We build industrial robots and need a reducer for their base, shoulder and elbow joints. It sits between the servo motor and the arm, and carries the arm as well.

1. Supply 12,000 units a year. This is a premium component: accuracy and life rank above price.
2. Reduce speed 127:1, for 15 rpm at the arm. The motor may give no more than 4 N m at rated load.
3. Deliver 410 N m rated torque and survive emergency stops of 2,060 N m.
4. Carry 1,650 N m of tilting moment with 5 kN of thrust, with no other bearing in the joint.
5. Keep backlash at the arm below 1 arcminute.
6. Last 6,000 hours at rated torque and speed.
7. Fit our joint casting: flange outline 159 mm, sixteen M6 screws equally spaced on a 148 mm circle, and 135 mm h7 registers in front and behind. Our motor bracket has a plain 135 mm bore for the rear register.
8. Fit our arm: nine M10 threads on an 85 mm circle, in three groups 120 degrees apart with 22.5 degrees between threads. It locates in a 30 mm H7 bore and on a 6 mm dowel at 31 mm radius, in line with the middle thread of a group.
9. Take our motor shaft: 19 x 40 mm, 6 mm key, M6 thread in its end.
10. Stay within 80 mm from the output face to the rear, not counting whatever sits on the motor shaft, and 140 mm with it. Weigh no more than 7.5 kg.
11. Keep grease in and workshop dust out in any position. The arm covers the output face with its own O-ring. Cables run outside the joint.
12. Spares go singly to field fitters, who must be able to free a unit from its tight registers without prying. Our workshop must be able to reset worn bearings.

---

## What the joint asks for

The emergency stop is five times the rated torque, so it sizes the contacts, while rated running sizes bearing life. The backlash limit is harsh: 1 arcminute at 50 mm radius is 50 × 0.00029 = 0.015 mm. The reducer must therefore be nearly free of play where the torque is high. Play near the motor matters less, since the ratio divides it.

## Where to put the 127:1

| Option | At these limits | Verdict |
|---|---|---|
| Planetary stages | A last mesh with 0.06 mm of play at 50 mm radius gives 4 arcminutes | Too loose |
| Strain wave gear | 127:1 needs 254 teeth; on 100 mm that is module 0.39 | Shallow teeth on a flexing ring can skip at the stop |
| One cycloid stage | About 127 pins on a 120 mm circle leave a 3 mm pitch | Pins too thin |
| Spur stage, then cycloid stage | 40 pins of 5 mm, pitch 9.4 mm | Chosen |

A 13-tooth pinion drives three 41-tooth gears. Each turns a crankshaft, and the cranks make two lobed discs orbit inside 40 pins. A disc has 39 lobes, so it moves on by one pin per crank turn. With the case fixed, the ratio is 1 + 40 × 41/13 = 127.15. The motor turns at 1,907 rpm and the cranks at 600 rpm in the carrier.

## Two discs, three cranks

One disc would carry twice the lobe load. Line contact stress grows with the root of load, so it would rise by 41%, and it has no such margin. The two discs are thrown 1.15 mm in opposite directions.

Three cranks stand at 33.75 mm radius, each in two tapered bearings. At the stop each bearing takes 2,060/(6 × 0.03375) = 10.2 kN from torque alone. Two cranks would make that 15.3 kN, which leaves almost nothing of the 16.5 kN static rating for the eccentric loads.

The tooth sum of 54 divides by three, so three identical gears mesh with all cranks pointing the same way. A profile shift of 0.35 keeps the small pinion free of undercut.

## Spending the arcminute

- Lobes and grooves: 2 × 0.001 + 0.003 = 0.005 mm at 46 mm, about 0.4 arcminutes.
- Rollers on the eccentrics: 0.002 mm at 33.75 mm, 0.2 arcminutes.
- Spur mesh: 0.06 mm at 25.6 mm, divided by 40, 0.2 arcminutes.

The total is 0.8. This calls for lobes and pin grooves that are form-ground, the lobes after hardening. Pins in five classes, from 4.998 to 5.002 mm, trim the remainder. Preloaded main and crank bearings add no play.

## Carrying the arm inside the same case

Two angular contact ball bearings, 104 × 128 × 12 mm at 40 degrees, flank the discs. Their ball centres lie 33.4 mm apart. Back to back, the contact lines meet the axis 33.4 + 116 × tan 40° = 131 mm apart, so the tilting moment puts 1,650/0.131 = 12.6 kN on each. Face to face the span would be 64 mm and the load twice that. The outer rings also shut in the pins and discs.

## A carrier that closes round the discs

The output carrier has three posts that pass through windows in the discs. A hold flange closes it behind. The windows clear the posts by 1.5 mm all round, leaving 0.35 mm beyond the orbit.

The flange carries half the torque, 1,030 N m at the stop. Six M8 screws at 36 N m give about 36/(0.2 × 0.008) = 22.5 kN each. With friction of 0.15 they hold 6 × 22.5 × 0.15 × 41 = 830 N m. Three 8 mm dowels at 30 mm radius take the other 200 N m, 2.2 kN each. The screw heads are sunk 0.5 mm, because the gears turn 1.5 mm behind the flange.

The crank bores of both carrier halves and the discs lie within a position zone of 0.008 mm, so that the cranks share the load. The halves are ground as a screwed and dowelled pair and stay together.

## Reaching the motor shaft

The pinion's root is 14 mm across, so it can't slide over a 19 mm shaft. It stands ahead of the shaft on a 13.5 mm neck, and a 32 mm hub takes the shaft and key. An M6 screw through the pinion draws the gear on; screw and key are fitted with the motor and aren't part of the unit.

## Pieces, materials and processes

| Piece | Material | Process and what it asks |
|---|---|---|
| Case | Ductile iron | Sand cast and turned; straight grooves open at both ends for broaching, then form-ground |
| Output carrier, hold flange | 42CrMo4 | Forged, machined, tempered to 30 HRC, ground as a pair |
| Cycloid discs (2) | 100Cr6 | Forged, machined, hardened; bores first, then lobes ground from them |
| Crankshafts (3) | 16MnCr5 | Forged, turned about three axes; tail masked in carburising |
| Spur gears (3) | 16MnCr5 | Forged, broached, hobbed, carburised |
| Input gear | 16MnCr5 | Turned from bar, slotted, hobbed; needs hob run-out |
| Ring pins (40) | 100Cr6 | Cropped from wire, hardened, centreless ground |
| Thrust washers (6), shims (4) | Spring steel | Stamped and ground flat |

At 12,000 units, forging dies, a casting pattern and stamping tools pay.

Bought parts are the main bearings, six 12 × 26 × 12 mm tapered bearings, six roller sets, retaining rings, gear circlips, screws, dowels, the seal and the O-ring. The bearings and seal are made to order.

## Grease and cables

A fluororubber lip seal runs on the 118 mm output flange. An O-ring in the rear register seals the bracket bore: 2 mm cord in a 1.5 mm groove is squeezed by 25%. The unit has no seal at the motor shaft, so the motor needs its own; whether yours has one is still to be asked. The arm closes the open crank bores and centre. There are no cables or hoses in the unit.

## Assembly and overhaul

1. Lay the carrier on its face with its front retaining rings, bearing cups and inner ring. Lower the case and its front outer ring over it.
2. Add the front disc, then the cranks with their bearings, then the rear disc turned over.
3. Slide in the pins and press in the rear outer ring.
4. Fit the hold flange with its gauged shim and inner ring, then the dowels and screws.
5. Add the rear cups, shims and retaining rings. Press on the gears with an anvil under each crank, so that its bearing takes no force, and fit their circlips.
6. Fit the seal, O-ring and input gear.

To reset the main bearings, a fitter takes off the gear circlips, draws off the gears with a thin puller, takes out the carrier screws, pulls the dowels by their threads and jacks the flange off with three M5 screws. Pins through three 4 mm holes push off the inner ring, and a new shim goes in. The crank bearings have shims of their own. Two M6 jacking holes in the case flange free the unit from the robot.

## Check against the brief

| Need | Verdict |
|---|---|
| 1. Volume, price | Processes suit 12,000 a year; not costed |
| 2. 127:1, 15 rpm | Met: 127.15 and 15.0 rpm |
| 2. 4 N m at the motor | To be tested; needs 410/(127.15 × 4) = 81% efficiency |
| 3. 410 and 2,060 N m | To be tested; at the stop the lobes are estimated at 3,960 of the 4,000 MPa allowed, see lobe contact below; the tapered bearings take 10.2 of their 16.5 kN from torque, and their total with the eccentric loads must be worked out before release |
| 4. Tilt and thrust | To be tested; the bearing maker must confirm 12.6 kN with the thrust |
| 5. Below 1 arcminute | To be tested on each unit; 0.8 by the nominal sizes, which leaves 0.2 for grinding errors |
| 6. 6,000 hours | Missed: estimated 4,600 hours at the bore limits, about 5,800 typical |
| 7–9. Interfaces | Met: 159 mm flange, sixteen 6.6 mm holes on 148 mm, two 135 mm h7 registers; nine M10 threads on 85 mm, 22.5 degrees apart in their groups, 30 mm H7 bore, 6 mm H7 dowel hole at 31 mm; 19 mm H7 motor bore with 6 mm keyway |
| 10. Length | Met: 73 of 80 mm, and 128 of 140 mm with the input gear |
| 10. Mass | To be tested; estimated 6.4 kg |
| 11. Sealing | To be tested |
| 12. Removal and resetting | Met: jacking holes and shims |

**Crank bearing life.** At rated torque each tapered bearing takes 410/(6 × 0.03375) = 2.0 kN. With a rating of 14.4 kN at 600 rpm that alone would give about 19,000 hours. Eccentric loads and uneven sharing between cranks take most of it away. Against 10 mm discs, those of 10.5 mm set the eccentrics 5% further apart but the crank bearings only 3%, which adds about 1% to the bearing load and costs 3% of the life. The 0.008 mm zone of the crank bores must be tightened until the bearing load at its limits falls by 1 − (4,600/6,000)^0.3 = 8%. How tight that is has still to be worked out, and grinding will cost more.

**Lobe contact.** With discs 10 mm thick it would reach an estimated 4,060 MPa at the stop, just over the 4,000 MPa usually allowed for static roller contacts. The discs are therefore 10.5 mm thick and the pins 21 mm long, which gives up to 4,060 × √(10/10.5) = 3,960 MPa at the stop and 1,820 MPa rated. That margin is thin, and stop tests must look for dents.

**Grinding stock.** Only an estimated 0.07 to 0.11 mm is left on the lobes after hardening. The first lot must show that every flank cleans up.

**Spur teeth.** They are finished before carburising, so their noise and play depend on low distortion. The first hardened gears must be measured against the 0.06 mm of play, and the hobbing corrected if they miss it.

**Before release.** The model that follows doesn't have the tighter crank bores yet. They hold up its release: without them the reducer falls short of your 6,000 hours. The total load on the tapered bearings at the stop must also be worked out first.

design.py (build123d, millimetres) builds the pieces and their assembly, and ends with product, the parts list, where each made piece names the folder of its shop programs. Its other words: bodies: what moves as one, the first standing still; joins: how the copies of a body hold; joints: a tree, each at 0 in the pose drawn; flexible: thin and springy; loops: pins that close a linkage; couples: gears, screws, belts and cables; order: each copy with the way it comes from, and how far; show: about six seconds of the product at work; stands: false if it is held, hung or bolted down; mounted: what a wall, door or bench holds; hosted: borne by the machine named in part_of; part_of: the larger machine; carries: the load of its use; yearly: how many are made in a year; spec: the ratings, loads, sizes and flows of such a product; tools: tool points with their payload; tolerances: datums, sizes and fits that matter, by piece.

FILE: design.py
"""Two-stage cycloidal reducer for a robot joint: 159 mm frame, 127:1, 410 N m."""
from math import acos, asin, cos, degrees, hypot, pi, radians, sin, tan

from build123d import *


# Cycloid stage
PINS = 40
LOBES = PINS - 1
PIN_CIRCLE_D, PIN_D, PIN_L, PIN_EDGE = 120, 5, 21, 0.3
ECCENTRICITY = 1.15
# Backlash at the output is 0.8 arcmin: 0.4 from lobes and grooves, 0.2 from the needles, 0.2 from the spur stage.
# A gear grinder form-grinds the case's grooves, and its two hardened discs to their gauged size; the class of the pins trims the rest.
LOBE_PLAY, TIP_PLAY = 0.001, 0.003  # on the flanks that drive; at tips and roots
PIN_CLASSES = [PIN_D + 0.001 * k for k in range(-2, 3)]
ROOT_ANGLE = 90 / LOBES  # a quarter pitch off the crank bores, so that one disc turned over is the other
DISC_T, DISC_PLAY, DISC_HOLE_D = 10.5, 0.1, 28  # thick enough for the lobe contact at the emergency stop
WINDOW_GAP = 1.5  # round each post, for the orbit

# Spur stage
MODULE, PINION_TEETH, GEAR_TEETH = 1.25, 13, 41
PRESSURE_ANGLE, SHIFT, BACKLASH = 20, 0.35, 0.03  # the backlash comes off each wheel
PINION_TIP_D, GEAR_TIP_D = MODULE * (PINION_TEETH + 2 + 2 * SHIFT), MODULE * (GEAR_TEETH + 2 - 2 * SHIFT)
CRANKS = 3
CRANK_R = MODULE * (PINION_TEETH + GEAR_TEETH) / 2
RATIO = 1 + PINS * GEAR_TEETH / PINION_TEETH

# Edges and fits
CHAMFER, EDGE_BREAK, ROOT_R = 0.5, 0.3, 0.4
MAIN_PRESS, JOURNAL_PRESS = 0.02, 0.01  # bearing seats m5 and M6
DOWEL_PRESS = 0.01  # an m6 pin in a hole that is ground through both carrier halves at once
SPLINE_PRESS = 0.01  # on the tooth thickness
GROOVE_PLAY = 0.003  # ring pins of every class can spin in their grooves
NEEDLE_PLAY = 0.001  # on each graded roller; main and tapered bearings are preloaded and have none
CRANK_POSITION = 0.008  # the zone for each crank bore in carrier and discs, so that the three cranks share the load
DRILL_POINT = 140

# Main bearings: angular contact, back to back
MAIN_D, MAIN_OD, MAIN_W = 104, 128, 12
MAIN_OUTER_W, MAIN_INNER_W, MAIN_EDGE = 10, 11.5, 0.6
MAIN_LIP_D, MAIN_LIP_T = 113, 1.2  # the outer ring's tall rib covers the lobe tips all round their orbit
BALLS, BALL_D = 44, 7
MAIN_SHIM_D, MAIN_SHIM_OD, MAIN_SHIM_T = 105, 114, 0.5  # graded 0.3 to 0.7 to set the preload

# Crank bearings: tapered rollers at the journals, caged rollers on the eccentrics
TAPER_D, TAPER_OD = 12, 26
TAPER_W, CUP_W = 12, 10.2
CUP_MOUTH_D, CONE_RIB_D, CONE_BACK_D, CAGE_MOUTH_D = 20.4, 16, 20, 17.4
CUP_ANGLE, CONE_ANGLE, TAPER_ROLLERS, TAPER_ROLLER_L = 11, 8, 17, 9  # C 14.4 kN, C0 16.5 kN
ECCENTRIC_D, NEEDLE_D, NEEDLE_L, NEEDLES, NEEDLE_CAGE_W = 25, 4, 9, 20, 10.7  # C 21.5 kN, C0 26 kN
DISC_BORE_D = ECCENTRIC_D + 2 * NEEDLE_D
WASHER_D, WASHER_OD, WASHER_T = 12.9, 30, 1.4  # the bore clears the journal's root radius; a disc passes over it
WASHER_ROOM_D, WASHER_ROOM_DEPTH = 31, 1.5
CRANK_SHIM_D, CRANK_SHIM_OD, CRANK_SHIM_T = 21.5, 25.8, 0.6  # graded 0.35 to 0.85 to set the preload
RING_T, RING_GROOVE_D, RING_GROOVE_W = 1.2, 27.2, 1.3  # DIN 472, 26 x 1.2
CLIP_SHAFT_D, CLIP_T, CLIP_GROOVE_D, CLIP_GROOVE_W = 9, 1, 8.6, 1.1  # DIN 471, 9 x 1, on a plain end behind the spline

# Output carrier; its origin is the middle of the output face
OUTPUT_D, PLATE_T, SEAL_LEAD = 118, 22.5, (0.7, 1.2)
CENTRE_D, RECESS_D, RECESS_DEPTH = 30, 42, 0.5  # H7 pilot for the arm
OUTPUT_THREAD, OUTPUT_TAP_DRILL, OUTPUT_CIRCLE_D, OUTPUT_STEP = 10, 8.5, 85, 22.5  # M10
OUTPUT_THREAD_DEPTH, OUTPUT_DRILL_DEPTH = 15, 19.5
LOCATOR_D, LOCATOR_R = 6, 31  # H7 for an ISO 2338 dowel of the arm
LOCATOR_DEPTH = 8
POST_ANGLE = 180 / CRANKS
POST_H, POST_INNER_R, POST_OUTER_R, POST_FLANK_R, POST_CORNER_R = 22, 22, 49, 22, 5
SCREW_D, SCREW_L, SCREW_HEAD_D, SCREW_HEAD_H, SCREW_KEY = 8, 20, 13, 8, 6  # ISO 4762 M8
SCREW_R, SCREW_SPREAD = 41, 14
SCREW_TAP_DRILL, SCREW_THREAD_DEPTH, SCREW_DRILL_DEPTH = 6.8, 14, 17.5
DOWEL_D, DOWEL_L, DOWEL_R, DOWEL_DEPTH = 8, 20, 30, 10  # ISO 8735
HOLE_STOCK, HOLE_RUN_OUT = 0.3, 1.5  # the drilled end under a blind ground hole

# Hold flange; its origin is the middle of the face on the posts
HOLD_T, HOLD_D = 17, 118
SCREW_HOLE_D, COUNTERBORE_D, COUNTERBORE_DEPTH = 9, 14, 8.5
LIFT_THREAD, LIFT_R = 5, 46  # M5 jacking holes over the posts
KNOCK_OUT_D, KNOCK_OUT_R = 4, 55  # press pins push the inner ring off through these, to change the shim

# Case; its origin is the middle of the pin land
FLANGE_D, FLANGE_T, BARREL_D, BARREL_H, RIM_DROP = 159, 22, 135, 24.5, 3  # the barrel is an h7 pilot
BOLTS, BOLT_HOLE_D, BOLT_CIRCLE_D = 16, 6.6, 148  # ISO 273 clearance for M6
JACKS, JACK_THREAD, JACK_ANGLE = 2, 6, 4.5 * 360 / BOLTS  # M6 jacking holes
PILOT_H = 10
SEAL_OD, SEAL_STEP_D = 131, 121.5
SEAL_W, SEAL_PRESS, LIP_PRESS = 7, 0.35, 0.6  # interference on the diameters, outside as in DIN 3760
GARTER_D, GARTER_COIL_D = 122, 1.4
O_RING_D, O_RING_CORD, O_GROOVE_W, O_GROOVE_DROP = 132, 2, 2.7, 1.5  # the motor bracket squeezes it 25%
O_RING_FREE_D = 130  # stretched, so that it stays in its groove
LAND_W = 2 * DISC_T + 4 * DISC_PLAY
FACE = POST_H / 2 + PLATE_T
RIM = FACE - RIM_DROP
FLANGE_TOP = RIM - BARREL_H
FLANGE_BOTTOM = FLANGE_TOP - FLANGE_T
CASE_BOTTOM = FLANGE_BOTTOM - PILOT_H
CASE_SEAT_D, MAIN_SEAT_D = MAIN_OD - MAIN_PRESS, MAIN_D + MAIN_PRESS
CARRIER_SHOULDER = FACE - LAND_W / 2 - MAIN_W
HOLD_SHOULDER = LAND_W / 2 + MAIN_W + MAIN_SHIM_T - POST_H / 2

# Crankshaft; its origin lies between the eccentrics
LENGTH = 73  # output face to the rear crank ends
JOURNAL_D = TAPER_D + JOURNAL_PRESS
CHEEK = POST_H / 2 - 0.2  # the thrust washers keep the cages off the carrier
JOURNAL_END = CHEEK + WASHER_T + TAPER_W
CRANK_TAIL = LENGTH - FACE
WAIST_D, RELIEF_W = 22, 1.1  # grinding relief between the eccentrics
SPLINE_MODULE, SPLINE_TEETH, SPLINE_SHIFT, NECK_D = 0.6, 17, 0.3, 9  # not carburised
SPLINE_D = SPLINE_MODULE * (SPLINE_TEETH + 2 + 2 * SPLINE_SHIFT)
SPLINE_BORE_D, SPLINE_GAP_D, SPLINE_MOUTH_D = 9.7, 12, 12.4  # in the gear
MASTER_R, MASTER_W = 4.6, 1.6  # the flat in place of one tooth, which times the gear
CENTRE_HOLE_D, CENTRE_HOLE_DEPTH, CENTRE_CONE_D = 3.3, 4, 4.2  # 60 degree centres
CENTRE_GUARD_D, CENTRE_GUARD_DEPTH = 6.3, 0.3

# Spur gear and input gear
GEAR_W, GEAR_HUB_D, GEAR_HUB_H = 7, 16, 5.3
GEAR_BACK = JOURNAL_END + GEAR_HUB_H + GEAR_W
PINION_W, INPUT_NECK_D, INPUT_NECK_L, INPUT_HUB_D, INPUT_HUB_L = 9, 13.5, 19, 32, 38
MOTOR_SHAFT_D, MOTOR_BORE_L, KEY_W, KEYWAY_TOP = 19, 30, 6, 12.3  # H7 bore for a 19 x 40 shaft to IEC 60072, DIN 6885 keyway
CHIP_ROOM_D, CHIP_ROOM_W, DRAW_HOLE_D = 26, 3, 6.6  # keyway run-out; hole for the M6 draw screw
INPUT_L = INPUT_HUB_L + INPUT_NECK_L + PINION_W

MID = INPUT_L - (PINION_W + GEAR_W) / 2 + GEAR_BACK  # height of the plane between the discs
CASE_ANGLE, CARRIER_ANGLE, RING_GAP_ANGLE = 1, 45, 200
THROW_ANGLE = (PINS * CASE_ANGLE - LOBES * (CARRIER_ANGLE + ROOT_ANGLE)) % 360
INPUT_ANGLE = CARRIER_ANGLE + (180 - GEAR_TEETH * (THROW_ANGLE - CARRIER_ANGLE - 180)) / PINION_TEETH

ON_BASE = (Align.CENTER, Align.CENTER, Align.MIN)
HANGING = (Align.CENTER, Align.CENTER, Align.MAX)


def polar(radius, angle):
    return radius * cos(radians(angle)), radius * sin(radians(angle))


# Hole patterns of the carrier and the hold flange
CRANK_ANGLES = [360 * k / CRANKS for k in range(CRANKS)]
CRANK_SPOTS = [polar(CRANK_R, a) for a in CRANK_ANGLES]
DOWEL_SPOTS = [polar(DOWEL_R, a + POST_ANGLE) for a in CRANK_ANGLES]
SCREW_SPOTS = [polar(SCREW_R, a + POST_ANGLE + k * SCREW_SPREAD) for a in CRANK_ANGLES for k in (-1, 1)]
OUTPUT_SPOTS = [polar(OUTPUT_CIRCLE_D / 2, a + POST_ANGLE + k * OUTPUT_STEP) for a in CRANK_ANGLES for k in (-1, 0, 1)]
LIFT_SPOTS = [polar(LIFT_R, a + POST_ANGLE) for a in CRANK_ANGLES]
KNOCK_OUT_SPOTS = [polar(KNOCK_OUT_R, a) for a in CRANK_ANGLES]
LOCATOR_SPOT = polar(LOCATOR_R, POST_ANGLE)
FRONT_GROOVE = FACE - JOURNAL_END - RING_T + RING_GROOVE_W  # depth of each ring groove's lower wall
REAR_GROOVE = JOURNAL_END + CRANK_SHIM_T + RING_T - POST_H / 2


def half_section(*corners):
    """A section to revolve about Z. A corner is (diameter, z), with a chamfer (+) or a radius (-) as a third size."""
    with BuildSketch() as section:
        with BuildLine():
            Polyline([(c[0] / 2, c[1]) for c in corners], close=True)
        make_face()
        for d, z, size in (c for c in corners if len(c) == 3):
            corner = section.vertices().sort_by_distance((d / 2, z, 0))[0]
            if size > 0:
                chamfer(corner, size)
            else:
                fillet(corner, -size)
    return Plane.XZ * section.sketch


def point_length(d):
    return d / 2 / tan(radians(DRILL_POINT / 2))


def blind_hole(d, depth, drill_d, drill_depth, mouth):
    """The room of a tapped or ground hole below z = 0, with its chamfered mouth and the drill's point."""
    with BuildPart() as hole:
        revolve(half_section((0, 0), (d + 2 * mouth, 0), (d, -mouth), (d, -depth), (drill_d, -depth),
                             (drill_d, -drill_depth), (0, -drill_depth - point_length(drill_d))), Axis.Z)
    return hole.part


def through_bore(d, length, mouth):
    """The room of a bore below z = 0, chamfered at both ends."""
    with BuildPart() as bore:
        revolve(half_section((0, 0), (d + 2 * mouth, 0), (d, -mouth), (d, mouth - length),
                             (d + 2 * mouth, -length), (0, -length)), Axis.Z)
    return bore.part


def bearing_bore(length):
    """The room of a crank bearing below z = 0, under the room of its thrust washer."""
    with BuildPart() as bore:
        revolve(half_section((0, 0), (WASHER_ROOM_D + 2 * EDGE_BREAK, 0), (WASHER_ROOM_D, -EDGE_BREAK),
                             (WASHER_ROOM_D, -WASHER_ROOM_DEPTH), (TAPER_OD, -WASHER_ROOM_DEPTH, CHAMFER),
                             (TAPER_OD, CHAMFER - length), (TAPER_OD + 2 * CHAMFER, -length), (0, -length)), Axis.Z)
    return bore.part


def post_outlines(grow=0):
    """The three posts between the cranks; grown, the windows that they pass through."""
    with BuildSketch() as posts:
        Circle(POST_OUTER_R + grow)
        Circle(POST_INNER_R - grow, mode=Mode.SUBTRACT)
        with Locations(CRANK_SPOTS):
            Circle(POST_FLANK_R - grow, mode=Mode.SUBTRACT)
        corners = [v for v in posts.vertices()
                   if min(abs(hypot(v.X, v.Y) - r) for r in (POST_OUTER_R + grow, POST_INNER_R - grow)) < 0.001]
        fillet(corners, POST_CORNER_R + grow)
    return posts.sketch


def all_round(line, count):
    """The edges of one tooth or lobe, repeated about Z."""
    return [turn * edge for turn in PolarLocations(0, count) for edge in line.edges()]


def lobe_point(lobes, offset=0):
    """The point of the disc's outline that lies so many lobes on from the first root, moved outward by offset."""
    t = 2 * pi * lobes / LOBES
    # Thinner pins on a smaller circle generate it, which frees tips and roots more than the steepest part of the flank
    steepest = asin(2 * ECCENTRICITY * PINS / PIN_CIRCLE_D)
    shrink = (TIP_PLAY - LOBE_PLAY) / (1 - cos(steepest))
    circle, inset = PIN_CIRCLE_D / 2 - shrink, PIN_D / 2 + TIP_PLAY - shrink - offset
    slow, fast = Vector(cos(t), sin(t)), Vector(cos(PINS * t), sin(PINS * t))
    normal = (slow * circle - fast * ECCENTRICITY * PINS).normalized()
    return (slow * circle - fast * ECCENTRICITY - normal * inset).rotate(Axis.Z, ROOT_ANGLE)


def lobed_outline(offset):
    steps = [(1 - cos(pi * k / 40)) / 4 + k / 80 for k in range(41)]  # closer together in the roots
    with BuildLine() as lobe:
        Spline([lobe_point(step, offset) for step in steps])
    with BuildSketch() as outline:
        make_face(all_round(lobe.line, LOBES))
    return outline.sketch


def flank_angle(radius, module, teeth, shift=0, backlash=0):
    """Half the angle that an involute tooth takes up at a radius."""
    alpha, pitch_r = radians(PRESSURE_ANGLE), module * teeth / 2
    thickness = module * (pi / 2 + 2 * shift * tan(alpha)) - backlash
    roll = acos(min(1, pitch_r * cos(alpha) / radius))
    return degrees(thickness / 2 / pitch_r + tan(alpha) - alpha - tan(roll) + roll)


def tooth_gaps(module, teeth, shift, backlash, tip_d):
    """All that lies round involute teeth that are hobbed in a blank of tip_d, the first on +X."""
    over_tip_r, root_r = tip_d / 2 + module / 10, module * (teeth / 2 + shift - 1.25)
    start_r = max(root_r, module * teeth / 2 * cos(radians(PRESSURE_ANGLE)))
    radii = [start_r + (over_tip_r - start_r) * (k / 5) ** 1.5 for k in range(6)]
    flank = [(r, flank_angle(r, module, teeth, shift, backlash)) for r in radii]
    foot, pitch = flank[0][1], 360 / teeth
    with BuildLine() as tooth:
        for side in (-1, 1):
            Spline([polar(r, side * a) for r, a in flank])
            if start_r > root_r:
                Line(polar(root_r, side * foot), polar(start_r, side * foot))
        CenterArc((0, 0), over_tip_r, -flank[-1][1], 2 * flank[-1][1])
        CenterArc((0, 0), root_r, foot, pitch - 2 * foot)
    with BuildSketch() as gaps:
        Circle(over_tip_r + module)
        make_face(all_round(tooth.line, teeth), mode=Mode.SUBTRACT)
    return gaps.sketch


def spline_hole_corners():
    """The broached spline of a spur gear. The gap in line with its first tooth is left full, so it fits its crank one way only."""
    radii = [(SPLINE_BORE_D + (SPLINE_GAP_D - SPLINE_BORE_D) * k / 5) / 2 for k in range(6)]
    flank = [(r, flank_angle(r, SPLINE_MODULE, SPLINE_TEETH, SPLINE_SHIFT, SPLINE_PRESS)) for r in radii]
    gap = [(r, -a) for r, a in flank] + flank[::-1]
    return [polar(r, 360 * k / SPLINE_TEETH + a) for k in range(1, SPLINE_TEETH) for r, a in gap]


def flat_ring(bore, outside, thickness):
    with BuildPart() as ring:
        with BuildSketch():
            Circle(outside / 2)
            Circle(bore / 2, mode=Mode.SUBTRACT)
        extrude(amount=thickness)
    return ring.part


def make_case():
    groove_top, seal_floor = FLANGE_BOTTOM - O_GROOVE_DROP, RIM - SEAL_W
    bolt_hole = through_bore(BOLT_HOLE_D, FLANGE_T, EDGE_BREAK)
    jack_hole = through_bore(JACK_THREAD, FLANGE_T, EDGE_BREAK)
    pin_groove = through_bore(PIN_D + GROOVE_PLAY, LAND_W, EDGE_BREAK)
    with BuildPart() as case:
        revolve(half_section(
            (SEAL_OD, RIM, CHAMFER), (BARREL_D, RIM, EDGE_BREAK), (BARREL_D, FLANGE_TOP, -ROOT_R),
            (FLANGE_D, FLANGE_TOP, CHAMFER), (FLANGE_D, FLANGE_BOTTOM, CHAMFER), (BARREL_D, FLANGE_BOTTOM, -ROOT_R),
            # Rear pilot with its O-ring groove
            (BARREL_D, groove_top), (O_RING_D, groove_top), (O_RING_D, groove_top - O_GROOVE_W),
            (BARREL_D, groove_top - O_GROOVE_W), (BARREL_D, CASE_BOTTOM, CHAMFER),
            # Bearing seats on both sides of the pin land
            (CASE_SEAT_D, CASE_BOTTOM, CHAMFER), (CASE_SEAT_D, -LAND_W / 2, -ROOT_R), (PIN_CIRCLE_D, -LAND_W / 2, CHAMFER),
            (PIN_CIRCLE_D, LAND_W / 2, CHAMFER), (CASE_SEAT_D, LAND_W / 2, -ROOT_R), (CASE_SEAT_D, seal_floor, EDGE_BREAK),
            (SEAL_OD, seal_floor, -ROOT_R)), Axis.Z)
        # Half-round pin grooves with a lead-in at each end
        with Locations((0, 0, LAND_W / 2)):
            with PolarLocations(PIN_CIRCLE_D / 2, PINS):
                add(pin_groove, rotation=(0, 0, 180), mode=Mode.SUBTRACT)
        with Locations((0, 0, FLANGE_TOP)):
            with PolarLocations(BOLT_CIRCLE_D / 2, BOLTS):
                add(bolt_hole, mode=Mode.SUBTRACT)
            with PolarLocations(BOLT_CIRCLE_D / 2, JACKS, JACK_ANGLE):
                add(jack_hole, mode=Mode.SUBTRACT)
    return case.part


def make_output_carrier():
    lead_r, lead_z = SEAL_LEAD
    crank_bore = bearing_bore(PLATE_T)
    output_hole = blind_hole(OUTPUT_THREAD, OUTPUT_THREAD_DEPTH, OUTPUT_TAP_DRILL, OUTPUT_DRILL_DEPTH, CHAMFER)
    locator_hole = blind_hole(LOCATOR_D, LOCATOR_DEPTH, LOCATOR_D - HOLE_STOCK, LOCATOR_DEPTH + HOLE_RUN_OUT, EDGE_BREAK)
    screw_hole = blind_hole(SCREW_D, SCREW_THREAD_DEPTH, SCREW_TAP_DRILL, SCREW_DRILL_DEPTH, EDGE_BREAK)
    dowel_hole = blind_hole(DOWEL_D, DOWEL_DEPTH, DOWEL_D - HOLE_STOCK, DOWEL_DEPTH + HOLE_RUN_OUT, EDGE_BREAK)
    with BuildPart() as carrier:
        revolve(half_section(
            (RECESS_D, 0), (OUTPUT_D - 2 * lead_r, 0), (OUTPUT_D, -lead_z), (OUTPUT_D, -CARRIER_SHOULDER, CHAMFER),
            (MAIN_SEAT_D, -CARRIER_SHOULDER, -ROOT_R), (MAIN_SEAT_D, -PLATE_T, CHAMFER), (CENTRE_D, -PLATE_T, CHAMFER),
            (CENTRE_D, -RECESS_DEPTH, CHAMFER), (RECESS_D, -RECESS_DEPTH, -ROOT_R)), Axis.Z)
        # Posts
        extrude(Pos(0, 0, -PLATE_T) * post_outlines(), POST_H, dir=(0, 0, -1))
        # Crank bores with their ring grooves
        with Locations(CRANK_SPOTS):
            with Locations((0, 0, -PLATE_T)):
                add(crank_bore, rotation=(180, 0, 0), mode=Mode.SUBTRACT)
            with Locations((0, 0, -FRONT_GROOVE)):
                Cylinder(RING_GROOVE_D / 2, RING_GROOVE_W, align=ON_BASE, mode=Mode.SUBTRACT)
        # Threads and dowel hole for the arm
        with Locations(OUTPUT_SPOTS):
            add(output_hole, mode=Mode.SUBTRACT)
        with Locations(LOCATOR_SPOT):
            add(locator_hole, mode=Mode.SUBTRACT)
        # Threads and dowel holes for the hold flange
        with Locations((0, 0, -PLATE_T - POST_H)):
            with Locations(SCREW_SPOTS):
                add(screw_hole, rotation=(180, 0, 0), mode=Mode.SUBTRACT)
            with Locations(DOWEL_SPOTS):
                add(dowel_hole, rotation=(180, 0, 0), mode=Mode.SUBTRACT)
    return carrier.part


def make_hold_flange():
    crank_bore = bearing_bore(HOLD_T)
    dowel_hole = through_bore(DOWEL_D, HOLD_T, EDGE_BREAK)
    lift_hole = through_bore(LIFT_THREAD, HOLD_T, EDGE_BREAK)
    with BuildPart() as flange:
        revolve(half_section(
            (CENTRE_D, 0, CHAMFER), (MAIN_SEAT_D, 0, CHAMFER), (MAIN_SEAT_D, -HOLD_SHOULDER, -ROOT_R),
            (HOLD_D, -HOLD_SHOULDER, CHAMFER), (HOLD_D, -HOLD_T, CHAMFER), (CENTRE_D, -HOLD_T, CHAMFER)), Axis.Z)
        with Locations(CRANK_SPOTS):
            add(crank_bore, mode=Mode.SUBTRACT)
            with Locations((0, 0, -REAR_GROOVE)):
                Cylinder(RING_GROOVE_D / 2, RING_GROOVE_W, align=ON_BASE, mode=Mode.SUBTRACT)
        with Locations(DOWEL_SPOTS):
            add(dowel_hole, mode=Mode.SUBTRACT)
        with Locations(LIFT_SPOTS):
            add(lift_hole, mode=Mode.SUBTRACT)
        with Locations(KNOCK_OUT_SPOTS):
            Hole(KNOCK_OUT_D / 2)
        with Locations([Location((x, y, -HOLD_T), (180, 0, 0)) for x, y in SCREW_SPOTS]):
            CounterBoreHole(SCREW_HOLE_D / 2, COUNTERBORE_D / 2, COUNTERBORE_DEPTH)
    return flange.part


def make_cycloid_disc():
    # The edges of the lobes are chamfered, to lead the pins in
    full, at_face = lobed_outline(0), lobed_outline(-EDGE_BREAK)
    sections = [(0, at_face), (EDGE_BREAK, full), (DISC_T - EDGE_BREAK, full), (DISC_T, at_face)]
    centre_hole = through_bore(DISC_HOLE_D, DISC_T, EDGE_BREAK)
    crank_bore = through_bore(DISC_BORE_D, DISC_T, EDGE_BREAK)
    with BuildPart() as disc:
        loft([Pos(0, 0, z) * outline for z, outline in sections], ruled=True)
        extrude(post_outlines(WINDOW_GAP), DISC_T, dir=(0, 0, 1), mode=Mode.SUBTRACT)
        with Locations((0, 0, DISC_T)):
            add(centre_hole, mode=Mode.SUBTRACT)
            with Locations(CRANK_SPOTS):
                add(crank_bore, mode=Mode.SUBTRACT)
    return disc.part


def make_crankshaft():
    cone_end = CENTRE_GUARD_DEPTH + (CENTRE_CONE_D - CENTRE_HOLE_D) / 2 / tan(radians(30))
    centre_hole = [(CENTRE_GUARD_D, 0), (CENTRE_GUARD_D, CENTRE_GUARD_DEPTH), (CENTRE_CONE_D, CENTRE_GUARD_DEPTH),
                   (CENTRE_HOLE_D, cone_end), (CENTRE_HOLE_D, CENTRE_HOLE_DEPTH),
                   (0, CENTRE_HOLE_DEPTH + point_length(CENTRE_HOLE_D))]
    spline_top = GEAR_W - GEAR_BACK
    with BuildPart() as crank:
        revolve(half_section(
            *[(d, JOURNAL_END - depth) for d, depth in reversed(centre_hole)], (JOURNAL_D, JOURNAL_END, EDGE_BREAK),
            # Journals with their root radii, neck and circlip groove
            (JOURNAL_D, CHEEK, -ROOT_R), (WAIST_D, CHEEK), (WAIST_D, -CHEEK), (JOURNAL_D, -CHEEK, -ROOT_R),
            (JOURNAL_D, -JOURNAL_END, EDGE_BREAK), (NECK_D, -JOURNAL_END), (NECK_D, spline_top), (SPLINE_D, spline_top),
            (SPLINE_D, -GEAR_BACK, EDGE_BREAK), (CLIP_GROOVE_D, -GEAR_BACK), (CLIP_GROOVE_D, -GEAR_BACK - CLIP_GROOVE_W),
            (CLIP_SHAFT_D, -GEAR_BACK - CLIP_GROOVE_W), (CLIP_SHAFT_D, -CRANK_TAIL, EDGE_BREAK),
            *[(d, depth - CRANK_TAIL) for d, depth in centre_hole]), Axis.Z)
        # Opposed eccentrics
        with Locations((ECCENTRICITY, 0, RELIEF_W / 2), (-ECCENTRICITY, 0, -CHEEK)):
            Cylinder(ECCENTRIC_D / 2, CHEEK - RELIEF_W / 2, align=ON_BASE)
        rims = crank.edges().filter_by(GeomType.CIRCLE).filter_by(lambda e: abs(e.radius - ECCENTRIC_D / 2) < 0.001)
        chamfer([rims.sort_by(Axis.Z)[k] for k in (0, -1)], EDGE_BREAK)
        # Spline, without the tooth that lies in line with the front eccentric
        gaps = tooth_gaps(SPLINE_MODULE, SPLINE_TEETH, SPLINE_SHIFT, 0, SPLINE_D)
        extrude(Pos(0, 0, -CRANK_TAIL) * gaps, CRANK_TAIL + spline_top, dir=(0, 0, 1), mode=Mode.SUBTRACT)
        with Locations((MASTER_R, 0, -CRANK_TAIL)):
            Box(SPLINE_D, MASTER_W, CRANK_TAIL + spline_top, align=(Align.MIN, Align.CENTER, Align.MIN), mode=Mode.SUBTRACT)
    return crank.part


def make_spur_gear():
    # Its teeth and the pinion's are finish-hobbed before carburising instead of honed after it
    height = GEAR_W + GEAR_HUB_H
    with BuildPart() as gear:
        # The hub stops on the bearing cone; its mouth leads the spline in
        revolve(half_section((0, 0), (GEAR_TIP_D, 0, CHAMFER), (GEAR_TIP_D, GEAR_W), (GEAR_HUB_D, GEAR_W, -ROOT_R),
                             (GEAR_HUB_D, height, EDGE_BREAK), (SPLINE_MOUTH_D, height), (0, height - SPLINE_MOUTH_D / 2)), Axis.Z)
        extrude(tooth_gaps(MODULE, GEAR_TEETH, -SHIFT, BACKLASH, GEAR_TIP_D), GEAR_W, dir=(0, 0, 1), mode=Mode.SUBTRACT)
        with BuildSketch():
            Polygon(*spline_hole_corners(), align=None)
        extrude(amount=height, mode=Mode.SUBTRACT)
    return gear.part


def make_input_gear():
    floor, pinion_start = MOTOR_BORE_L + CHIP_ROOM_W, INPUT_L - PINION_W
    with BuildPart() as gear:
        revolve(half_section(
            (MOTOR_SHAFT_D, 0, CHAMFER), (INPUT_HUB_D, 0, CHAMFER), (INPUT_HUB_D, INPUT_HUB_L, CHAMFER),
            (INPUT_NECK_D, INPUT_HUB_L, -ROOT_R), (INPUT_NECK_D, pinion_start), (PINION_TIP_D, pinion_start),
            (PINION_TIP_D, INPUT_L, CHAMFER), (0, INPUT_L), (0, floor),
            (CHIP_ROOM_D, floor), (CHIP_ROOM_D, MOTOR_BORE_L), (MOTOR_SHAFT_D, MOTOR_BORE_L)), Axis.Z)
        gaps = tooth_gaps(MODULE, PINION_TEETH, SHIFT, BACKLASH, PINION_TIP_D)
        extrude(Pos(0, 0, pinion_start) * gaps, PINION_W, dir=(0, 0, 1), mode=Mode.SUBTRACT)
        Hole(DRAW_HOLE_D / 2)
        Box(KEYWAY_TOP, KEY_W, MOTOR_BORE_L, align=(Align.MIN, Align.CENTER, Align.MIN), mode=Mode.SUBTRACT)
    return gear.part


def make_ring_pin():
    with BuildPart() as pin:
        Cylinder(PIN_D / 2, PIN_L, align=ON_BASE)
        chamfer(pin.edges().filter_by(GeomType.CIRCLE), PIN_EDGE)
    return pin.part


def make_thrust_washer():
    return flat_ring(WASHER_D, WASHER_OD, WASHER_T)


def make_crank_shim():
    return flat_ring(CRANK_SHIM_D, CRANK_SHIM_OD, CRANK_SHIM_T)


def make_main_shim():
    return flat_ring(MAIN_SHIM_D, MAIN_SHIM_OD, MAIN_SHIM_T)


# Bought parts. Balls and rollers are drawn in one with their cage and inner ring
BALL_CIRCLE_D = (MAIN_D + MAIN_OD) / 2
BEDDING = 0.15  # how far they sink into that ring
APEX = TAPER_W + CUP_MOUTH_D / 2 / tan(radians(CUP_ANGLE))  # where the tapered raceways meet the axis


def make_main_outer_ring():
    rib_d, open_d = BALL_CIRCLE_D + 0.3 * BALL_D, BALL_CIRCLE_D + BALL_D + 0.2  # the balls lift out with the inner ring
    with BuildPart() as ring:
        revolve(half_section((MAIN_LIP_D, 0), (MAIN_OD, 0, MAIN_EDGE), (MAIN_OD, MAIN_OUTER_W, EDGE_BREAK),
                             (open_d, MAIN_OUTER_W), (open_d, MAIN_W / 2), (rib_d, MAIN_W / 2),
                             (rib_d, MAIN_LIP_T), (MAIN_LIP_D, MAIN_LIP_T)), Axis.Z)
        with Locations((0, 0, MAIN_W / 2)):
            Torus(BALL_CIRCLE_D / 2, BALL_D / 2, mode=Mode.SUBTRACT)
    return ring.part


def make_main_inner_ring():
    rib_d, open_d = BALL_CIRCLE_D - 0.3 * BALL_D, BALL_CIRCLE_D - 0.85 * BALL_D
    cage = flat_ring(BALL_CIRCLE_D - 1, BALL_CIRCLE_D + 1, BALL_D + 2)
    with BuildPart() as ring:
        revolve(half_section((MAIN_D, MAIN_W - MAIN_INNER_W, EDGE_BREAK), (open_d, MAIN_W - MAIN_INNER_W),
                             (open_d, MAIN_W / 2), (rib_d, MAIN_W / 2), (rib_d, MAIN_W), (MAIN_D, MAIN_W, MAIN_EDGE)), Axis.Z)
        with Locations((0, 0, MAIN_W / 2)):
            Torus(BALL_CIRCLE_D / 2, BALL_D / 2 - BEDDING, mode=Mode.SUBTRACT)
            with PolarLocations(BALL_CIRCLE_D / 2, BALLS, 180 / BALLS):
                Sphere(BALL_D / 2)
        with Locations((0, 0, (MAIN_W - BALL_D) / 2 - 1)):
            add(cage)
    return ring.part


def make_taper_cup():
    wide_d = CUP_MOUTH_D + 2 * CUP_W * tan(radians(CUP_ANGLE))
    with BuildPart() as cup:
        revolve(half_section((CUP_MOUTH_D, TAPER_W, -CHAMFER), (TAPER_OD, TAPER_W, EDGE_BREAK),
                             (TAPER_OD, TAPER_W - CUP_W, EDGE_BREAK), (wide_d, TAPER_W - CUP_W)), Axis.Z)
    return cup.part


def make_taper_cone():
    lean, spread = (CUP_ANGLE + CONE_ANGLE) / 2, tan(radians(CUP_ANGLE - CONE_ANGLE) / 2)
    back_rib, front_rib, roller_top, cage_top, cage_bottom, cage_t = 1.4, 10.7, 10.6, 11.5, 1, 0.5
    near = (APEX - roller_top) / cos(radians(lean))

    def across(z, angle, out=0):
        return 2 * ((APEX - z) * tan(radians(angle)) + out), z

    with BuildPart() as cone:
        revolve(half_section((TAPER_D, 0, EDGE_BREAK), (CONE_BACK_D, 0), (CONE_BACK_D, back_rib),
                             across(back_rib, CONE_ANGLE, BEDDING), across(front_rib, CONE_ANGLE, BEDDING),
                             (CONE_RIB_D, front_rib), (CONE_RIB_D, TAPER_W, -EDGE_BREAK), (TAPER_D, TAPER_W)), Axis.Z)
        with Locations([Pos(0, 0, APEX) * Rot(0, 0, 360 * (k + 0.5) / TAPER_ROLLERS) * Rot(0, -lean, 0) * Pos(0, 0, -near)
                        for k in range(TAPER_ROLLERS)]):
            Cone((near + TAPER_ROLLER_L) * spread, near * spread, TAPER_ROLLER_L, align=HANGING)
        # Pressed cage, flanged inward at its small end
        revolve(half_section(across(cage_bottom, lean, BEDDING), across(cage_bottom, lean, BEDDING + cage_t),
                             (*across(cage_top, lean, BEDDING + cage_t), -EDGE_BREAK), (CAGE_MOUTH_D, cage_top),
                             (CAGE_MOUTH_D, cage_top - cage_t), across(cage_top - cage_t, lean, BEDDING)), Axis.Z)
    return cone.part


def make_needle_set():
    circle_d, cage_h = ECCENTRIC_D + NEEDLE_D, 3
    with BuildPart() as needles:
        Cylinder((circle_d + cage_h) / 2, NEEDLE_CAGE_W)
        Hole((circle_d - cage_h) / 2)
        with PolarLocations(circle_d / 2, NEEDLES, 180 / NEEDLES):
            Cylinder((NEEDLE_D - NEEDLE_PLAY) / 2, NEEDLE_L)
    return needles.part


def make_retaining_ring():
    back, end, eye_r, eye_d, hole_d, gap = 2.8, 1.5, 11.4, 4, 2, 30
    outer_r = RING_GROOVE_D / 2
    with BuildPart() as ring:
        with BuildSketch():
            Circle(outer_r)
            with Locations(((back - end) / 2, 0)):
                Circle(outer_r - (back + end) / 2, mode=Mode.SUBTRACT)
            Polygon((0, 0), polar(2 * outer_r, -gap), polar(2 * outer_r, gap), align=None, mode=Mode.SUBTRACT)
            with Locations(polar(eye_r, gap), polar(eye_r, -gap)):
                Circle(eye_d / 2)
                Circle(hole_d / 2, mode=Mode.SUBTRACT)
        extrude(amount=RING_T)
    return ring.part


def make_gear_circlip():
    back, end, eye_r, eye_d, hole_d, gap = 1.7, 1, 6.1, 3.3, 1.2, 20
    inner_r = CLIP_GROOVE_D / 2
    with BuildPart() as clip:
        with BuildSketch():
            with Locations(((end - back) / 2, 0)):
                Circle(inner_r + (back + end) / 2)
            Circle(inner_r, mode=Mode.SUBTRACT)
            Polygon((0, 0), polar(3 * inner_r, -gap), polar(3 * inner_r, gap), align=None, mode=Mode.SUBTRACT)
            with Locations(polar(eye_r, gap), polar(eye_r, -gap)):
                Circle(eye_d / 2)
                Circle(hole_d / 2, mode=Mode.SUBTRACT)
        extrude(amount=CLIP_T)
    return clip.part


def make_oil_seal():
    outside, lip_d, wall, step, lip = SEAL_OD + SEAL_PRESS, OUTPUT_D - LIP_PRESS, 1.4, 0.6, 1.6
    with BuildPart() as seal:
        revolve(half_section(
            (outside, 0, CHAMFER), (outside, SEAL_W, EDGE_BREAK), (SEAL_STEP_D, SEAL_W, -EDGE_BREAK), (SEAL_STEP_D, SEAL_W - step),
            # Dust lip
            (OUTPUT_D + 2, SEAL_W - step), (OUTPUT_D, SEAL_W), (OUTPUT_D, SEAL_W - step), (OUTPUT_D + 2, SEAL_W - 2),
            # Main lip and the hollow toward the grease
            (lip_d, lip + 0.2), (lip_d, lip), (OUTPUT_D + 2, step), (GARTER_D, step), (GARTER_D, SEAL_W - wall),
            (SEAL_OD - 2 * wall, SEAL_W - wall), (SEAL_OD - 2 * wall, 0)), Axis.Z)
        # Garter spring
        with Locations((0, 0, lip + 0.4)):
            Torus(GARTER_D / 2, GARTER_COIL_D / 2)
    return seal.part


def make_o_ring():
    with BuildPart() as ring:
        Torus((O_RING_D + O_RING_CORD) / 2, O_RING_CORD / 2)
    return ring.part


def make_carrier_screw():
    with BuildPart() as screw:
        revolve(half_section((0, -SCREW_L), (SCREW_D, -SCREW_L, 0.6), (SCREW_D, 0), (SCREW_HEAD_D, 0),
                             (SCREW_HEAD_D, SCREW_HEAD_H, 0.7), (0, SCREW_HEAD_H)), Axis.Z)
        with BuildSketch(Plane.XY.offset(SCREW_HEAD_H)):
            RegularPolygon(SCREW_KEY / 2, 6, major_radius=False)
        extrude(amount=-0.55 * SCREW_HEAD_H, mode=Mode.SUBTRACT)
    return screw.part


def make_dowel():
    thread, thread_depth, tap_drill, drill_depth, air_flat = 5, 8, 4.2, 12, 0.15
    pulling_hole = blind_hole(thread, thread_depth, tap_drill, drill_depth, EDGE_BREAK)
    with BuildPart() as dowel:
        Cylinder((DOWEL_D + DOWEL_PRESS) / 2, DOWEL_L, align=ON_BASE)
        chamfer(dowel.edges().filter_by(GeomType.CIRCLE), DOWEL_D / 10)
        add(pulling_hole, rotation=(180, 0, 0), mode=Mode.SUBTRACT)
        split(bisect_by=Plane.YZ.offset(DOWEL_D / 2 - air_flat), keep=Keep.BOTTOM)
    return dowel.part


CRANK_AXES = [polar(CRANK_R, CARRIER_ANGLE + a) for a in CRANK_ANGLES]
SIDES = (1, -1)  # output side, motor side


def place(z, angle=0, at=(0, 0), side=1):
    """A place z above the plane between the discs; with side -1, as far below it and turned over."""
    return Pos(*at, MID + side * z) * Rot(0, 0, angle) * Rot(0 if side > 0 else 180, 0, 0)


def thrown(axis, side):
    """The centre of the front or rear eccentric about an axis."""
    dx, dy = polar(side * ECCENTRICITY, THROW_ANGLE)
    return axis[0] + dx, axis[1] + dy

if __name__ == "__main__":
    disc, crank, gear, pin = make_cycloid_disc(), make_crankshaft(), make_spur_gear(), make_ring_pin()
    outer_ring, inner_ring, cup, cone = make_main_outer_ring(), make_main_inner_ring(), make_taper_cup(), make_taper_cone()
    needles, washer, shim = make_needle_set(), make_thrust_washer(), make_crank_shim()
    ring, clip, screw, dowel = make_retaining_ring(), make_gear_circlip(), make_carrier_screw(), make_dowel()
    post_ends = place(-POST_H / 2, CARRIER_ANGLE)
    ends = [(axis, side) for side in SIDES for axis in CRANK_AXES]
    assembly = Compound(children=[
        place(0, CASE_ANGLE) * make_case(),  # Case-1
        place(FACE, CARRIER_ANGLE) * make_output_carrier(),  # Output carrier-1
        post_ends * make_hold_flange(),  # Hold flange-1
        *[place(DISC_PLAY, CARRIER_ANGLE, thrown((0, 0), side), side) * disc for side in SIDES],  # Cycloid disc
        *[place(0, THROW_ANGLE, axis) * crank for axis in CRANK_AXES],  # Crankshaft
        *[place(-GEAR_BACK, THROW_ANGLE, axis) * gear for axis in CRANK_AXES],  # Spur gear
        Rot(0, 0, INPUT_ANGLE) * make_input_gear(),  # Input gear-1
        *[place(-PIN_L / 2, CASE_ANGLE) * spot * pin for spot in PolarLocations(PIN_CIRCLE_D / 2, PINS)],  # Ring pin
        *[place(LAND_W / 2, side=side) * outer_ring for side in SIDES],  # Main outer ring
        *[place(LAND_W / 2, side=side) * inner_ring for side in SIDES],  # Main inner ring
        place(LAND_W / 2 + MAIN_W, side=-1) * make_main_shim(),  # Main shim-1
        *[place(CHEEK / 2, 0, thrown(axis, side), side) * needles for axis, side in ends],  # Needle set
        *[place(CHEEK, 0, axis, side) * washer for axis, side in ends],  # Thrust washer
        *[place(CHEEK + WASHER_T, 0, axis, side) * cone for axis, side in ends],  # Taper cone
        *[place(CHEEK + WASHER_T, 0, axis, side) * cup for axis, side in ends],  # Taper cup
        *[place(JOURNAL_END, 0, axis, -1) * shim for axis in CRANK_AXES],  # Crank shim
        *[place(JOURNAL_END + CRANK_SHIM_T * (side < 0), RING_GAP_ANGLE, axis, side) * ring for axis, side in ends],  # Retaining ring
        *[place(GEAR_BACK, 0, axis, -1) * clip for axis in CRANK_AXES],  # Gear circlip
        *[post_ends * Location((x, y, COUNTERBORE_DEPTH - HOLD_T), (180, 0, 0)) * screw for x, y in SCREW_SPOTS],  # Carrier screw
        *[post_ends * Pos(x, y, DOWEL_DEPTH - DOWEL_L) * dowel for x, y in DOWEL_SPOTS],  # Dowel
        place(RIM - SEAL_W) * make_oil_seal(),  # Oil seal-1
        place(FLANGE_BOTTOM - O_GROOVE_DROP - O_GROOVE_W / 2) * make_o_ring(),  # O ring-1
    ])


def copies(piece, count):
    return [f"{piece}-{k + 1}" for k in range(count)]


def both_ends(piece, crank_number):
    return [f"{piece}-{crank_number}", f"{piece}-{crank_number + CRANKS}"]


# Ratings in N m and N. Motor, brake, encoder and cables belong to the robot, so the reducer has no drive of its own.
RATED_TORQUE, STOP_TORQUE, INPUT_TORQUE, MOMENT, THRUST = 410, 2060, 4, 1650, 5000
Z, REAR = [0, 0, 1], [0, 0, -1]
NUMBERS = range(1, CRANKS + 1)
MESH_PIN = round((THROW_ANGLE - CASE_ANGLE) * PINS / 360) % PINS + 1  # the pin that lies deepest in the front disc
DISCS = {"front disc": 1, "rear disc": -1}
MAIN_BEARING = f"angular contact ball bearing {MAIN_D} x {MAIN_OD} x {MAIN_W}, 40 degrees"
TAPER_BEARING = f"tapered roller bearing {TAPER_D} x {TAPER_OD} x {TAPER_W}"
# Size and level of the crank bores in each piece, and a point on each of their datums
CRANK_BORES = [
    ("Output carrier", TAPER_OD, -FRONT_GROOVE - CUP_W / 2,
     [[*polar(SCREW_R, POST_ANGLE), -PLATE_T - POST_H], [MAIN_SEAT_D / 2, 0, -CARRIER_SHOULDER - MAIN_W / 2]]),
    ("Hold flange", TAPER_OD, -HOLD_T / 2, [[*polar(SCREW_R, POST_ANGLE), 0], [MAIN_SEAT_D / 2, 0, -MAIN_W / 2]]),
    ("Cycloid disc", DISC_BORE_D, DISC_T / 2, [[*polar(DISC_HOLE_D / 2 + WINDOW_GAP, POST_ANGLE), 0]]),
]

product = {
    "name": "Cycloidal robot joint reducer",
    "yearly": 12000,
    "part_of": "industrial robot joint with its servo motor",
    "stands": False,
    "mounted": ["Case-1"],
    "pieces": {
        # Pearlitic grade EN-GJS-600-3, about 230 HB
        "Case": {"folder": "case", "material": "ductile iron", "finish": "blackened steel"},
        # Both halves are quenched and tempered to 30 HRC, ground as a screwed and dowelled pair, and kept together
        "Output carrier": {"folder": "output_carrier", "material": "alloy steel 42CrMo4", "finish": "steel"},
        "Hold flange": {"folder": "hold_flange", "material": "alloy steel 42CrMo4", "finish": "steel"},
        "Cycloid disc": {"folder": "cycloid_disc", "material": "bearing steel 100Cr6", "finish": "steel"},
        "Crankshaft": {"folder": "crankshaft", "material": "case-hardening steel 16MnCr5", "finish": "steel"},
        "Spur gear": {"folder": "spur_gear", "material": "case-hardening steel 16MnCr5", "finish": "steel"},
        "Input gear": {"folder": "input_gear", "material": "case-hardening steel 16MnCr5", "finish": "steel"},
        "Ring pin": {"folder": "ring_pin", "material": "bearing steel 100Cr6", "finish": "steel"},
        "Thrust washer": {"folder": "thrust_washer", "material": "spring steel", "finish": "steel"},
        "Crank shim": {"folder": "crank_shim", "material": "spring steel", "finish": "steel"},
        "Main shim": {"folder": "main_shim", "material": "spring steel", "finish": "steel"},
        # The bearings and the oil seal are made to order for the reducer; their sizes are in no general catalogue
        "Main outer ring": {"bought": MAIN_BEARING, "material": "bearing steel 100Cr6", "finish": "steel"},
        "Main inner ring": {"bought": MAIN_BEARING, "material": "bearing steel 100Cr6", "finish": "steel"},
        "Taper cup": {"bought": TAPER_BEARING, "material": "bearing steel 100Cr6", "finish": "steel"},
        "Taper cone": {"bought": TAPER_BEARING, "material": "bearing steel 100Cr6", "finish": "steel"},
        "Needle set": {"bought": f"needle roller and cage bearing K {ECCENTRIC_D} x {DISC_BORE_D} x {NEEDLE_CAGE_W}",
                       "material": "bearing steel 100Cr6", "finish": "steel"},
        "Retaining ring": {"bought": "internal circlip DIN 472 26 x 1.2", "material": "spring steel",
                           "finish": "steel", "flexible": True},
        "Gear circlip": {"bought": f"external circlip DIN 471 {CLIP_SHAFT_D} x {CLIP_T}", "material": "spring steel",
                         "finish": "blackened steel", "flexible": True},
        # Screws of class 12.9 with a locking patch, tightened to 36 N m
        "Carrier screw": {"bought": f"ISO4762 M{SCREW_D}x{SCREW_L}", "finish": "blackened steel"},
        "Dowel": {"bought": f"hardened dowel pin with pulling thread and air flat, ISO 8735 {DOWEL_D} m6 x {DOWEL_L}",
                  "material": "bearing steel 100Cr6", "finish": "steel"},
        "Oil seal": {"bought": f"rotary shaft seal {OUTPUT_D} x {SEAL_OD} x {SEAL_W}, FKM, with dust lip and garter spring",
                     "material": "rubber FKM", "finish": "#74463a rubber"},
        "O ring": {"bought": f"O-ring {O_RING_FREE_D} x {O_RING_CORD}, NBR 70", "material": "rubber NBR", "finish": "black rubber"},
    },
    "tolerances": {piece: {"datums": datums, "features": [{"at": [*spot, z], "d": d, "position": CRANK_POSITION} for spot in CRANK_SPOTS]}
                   for piece, d, z, datums in CRANK_BORES},
    # Pins spin in their grooves and cages turn slower than their shafts; each is listed with what carries it
    "bodies": {
        "case": ["Case-1", "Oil seal-1", "O ring-1", *copies("Main outer ring", 2), *copies("Ring pin", PINS)],
        "carrier": ["Output carrier-1", "Hold flange-1", "Main shim-1", *copies("Main inner ring", 2),
                    *copies("Carrier screw", len(SCREW_SPOTS)), *copies("Dowel", CRANKS), *copies("Taper cup", 2 * CRANKS),
                    *copies("Crank shim", CRANKS), *copies("Retaining ring", 2 * CRANKS)],
        **{f"crank {n}": [f"Crankshaft-{n}", f"Spur gear-{n}", f"Gear circlip-{n}", *both_ends("Taper cone", n),
                          *both_ends("Thrust washer", n), *both_ends("Needle set", n)] for n in NUMBERS},
        "front disc": ["Cycloid disc-1"],
        "rear disc": ["Cycloid disc-2"],
        "input gear": ["Input gear-1"],
    },
    "joins": [
        ["Oil seal-1", "Case-1", "press"],
        *[[copy, "Case-1", "press"] for copy in copies("Main outer ring", 2)],
        ["Main inner ring-1", "Output carrier-1", "press"],
        ["Main inner ring-2", "Hold flange-1", "press"],
        *[[copy, half, "press"] for copy in copies("Dowel", CRANKS) for half in ("Output carrier-1", "Hold flange-1")],
        *[[f"Spur gear-{n}", f"Crankshaft-{n}", "press"] for n in NUMBERS],
        *[[copy, f"Crankshaft-{n}", "press"] for n in NUMBERS for copy in both_ends("Taper cone", n)],
        # Circlips are sprung into their grooves with pliers
        *[[f"Retaining ring-{n}", "Output carrier-1", "snap"] for n in NUMBERS],
        *[[f"Retaining ring-{n + CRANKS}", "Hold flange-1", "snap"] for n in NUMBERS],
        *[[f"Gear circlip-{n}", f"Crankshaft-{n}", "snap"] for n in NUMBERS],
    ],
    "joints": [
        # The input gear sits on the shaft of the robot's motor and runs in that motor's bearings
        {"name": "input", "type": "hinge", "on": "case", "moves": "input gear", "at": [0, 0, INPUT_HUB_L], "axis": Z, "hosted": True},
        {"name": "output", "type": "hinge", "on": "case", "moves": "carrier", "at": [0, 0, MID], "axis": Z},
        *[{"name": f"crank {n}", "type": "hinge", "on": "carrier", "moves": f"crank {n}", "at": [*axis, MID], "axis": Z}
          for n, axis in zip(NUMBERS, CRANK_AXES)],
        *[{"name": name, "type": "hinge", "on": "crank 1", "moves": name,
           "at": [*thrown(CRANK_AXES[0], side), MID + side * CHEEK / 2], "axis": Z} for name, side in DISCS.items()],
    ],
    "loops": [{"between": [name, f"crank {n}"], "at": [*thrown(CRANK_AXES[n - 1], side), MID + side * CHEEK / 2], "axis": Z}
              for name, side in DISCS.items() for n in NUMBERS[1:]],
    "couples": [
        *[{"follows": f"crank {n}", "drive": "input", "ratio": -PINS / RATIO, "between": [f"Spur gear-{n}", "Input gear-1"]}
          for n in NUMBERS],
        # One turn of the cranks in the carrier walks the discs on by one pin.
        {"follows": "output", "drive": "crank 1", "ratio": -1 / PINS, "between": ["Cycloid disc-1", f"Ring pin-{MESH_PIN}"]},
    ],
    "order": [
        {"put": ["Output carrier-1"]},
        {"put": [f"Retaining ring-{n}" for n in NUMBERS], "from": Z, "travel": 15},
        # From here on the carrier lies on its output face
        {"put": [f"Taper cup-{n}" for n in NUMBERS], "from": REAR, "travel": 40},
        {"put": ["Main inner ring-1"], "from": REAR, "travel": 40},
        {"group": "case and ring", "steps": [{"put": ["Case-1"]}, {"put": ["Main outer ring-1"], "from": Z, "travel": 25}]},
        {"put": ["@case and ring"], "from": REAR, "travel": 60},
        # Each disc is gripped in its central hole; the first rests on the rib of the outer ring
        {"put": ["Cycloid disc-1"], "from": REAR, "travel": 40},
        # The pressed cones hold washers and needle sets on each crank; its front cup centres and stops it
        *[step for n in NUMBERS for step in (
            {"group": f"crank unit {n}", "steps": [
                {"put": [f"Crankshaft-{n}"]},
                *[{"put": [copy], "from": way, "travel": 40} for piece in ("Needle set", "Thrust washer", "Taper cone")
                  for copy, way in zip(both_ends(piece, n), (Z, REAR))]]},
            {"put": [f"@crank unit {n}"], "from": REAR, "travel": 60})],
        {"put": ["Cycloid disc-2"], "from": REAR, "travel": 45},
        {"put": copies("Ring pin", PINS), "from": REAR, "travel": 50},
        {"put": ["Main outer ring-2"], "from": REAR, "travel": 40},
        # Land, posts and both main bearings are gauged first, and the shim is chosen from these sizes
        {"group": "rear carrier", "steps": [
            {"put": ["Hold flange-1"]},
            {"put": ["Main shim-1"], "from": Z, "travel": 20},
            {"put": ["Main inner ring-2"], "from": Z, "travel": 20}]},
        {"put": ["@rear carrier"], "from": REAR, "travel": 40},
        {"put": copies("Dowel", CRANKS), "from": REAR, "travel": 30},
        {"put": copies("Carrier screw", len(SCREW_SPOTS)), "from": REAR, "travel": 40},
        {"put": [f"Taper cup-{n + CRANKS}" for n in NUMBERS], "from": REAR, "travel": 30},
        {"put": copies("Crank shim", CRANKS), "from": REAR, "travel": 20},
        {"put": [f"Retaining ring-{n + CRANKS}" for n in NUMBERS], "from": REAR, "travel": 20},
        # An anvil under the crank's front end, not its bearing, takes the force that presses the gear on
        {"put": copies("Spur gear", CRANKS), "from": REAR, "travel": 20},
        {"put": copies("Gear circlip", CRANKS), "from": REAR, "travel": 10},
        {"put": ["Oil seal-1"], "from": Z, "travel": 15},
        {"put": ["O ring-1"], "from": REAR, "travel": 30},
        {"put": ["Input gear-1"], "from": REAR, "travel": 20},
    ],
    "tools": [{"on": "Output carrier-1", "at": [0, 0, MID + FACE], "payload_kg": round(THRUST / 9.81)}],
    "carries": [{"on": ["Output carrier-1"], "newtons": THRUST}],
    "show": [{"move": {"input": 10 * RATIO}, "seconds": 2, "steady": True},
             {"move": {"input": 180 * RATIO}, "seconds": 4, "steady": True}],
    "spec": {
        "grams": 6400,
        "size": [FLANGE_D, FLANGE_D, None],
        "mates": [["Case-1", f"PCD {BOLT_CIRCLE_D}"], ["Output carrier-1", f"PCD {OUTPUT_CIRCLE_D}"]],
        "loads": [{"joint": "output", "newton_metres": STOP_TORQUE},
                  {"on": "Output carrier-1", "newtons": THRUST, "way": [0, 0, -1], "at": [1000 * MOMENT / THRUST, 0, MID + FACE]}],
        "work": [{"drive": "input", "by": "motor", "out": "output", "travel": 360 / RATIO,
                  "newtons": 1000 * RATED_TORQUE, "rated": 1000 * INPUT_TORQUE}],
    },
}
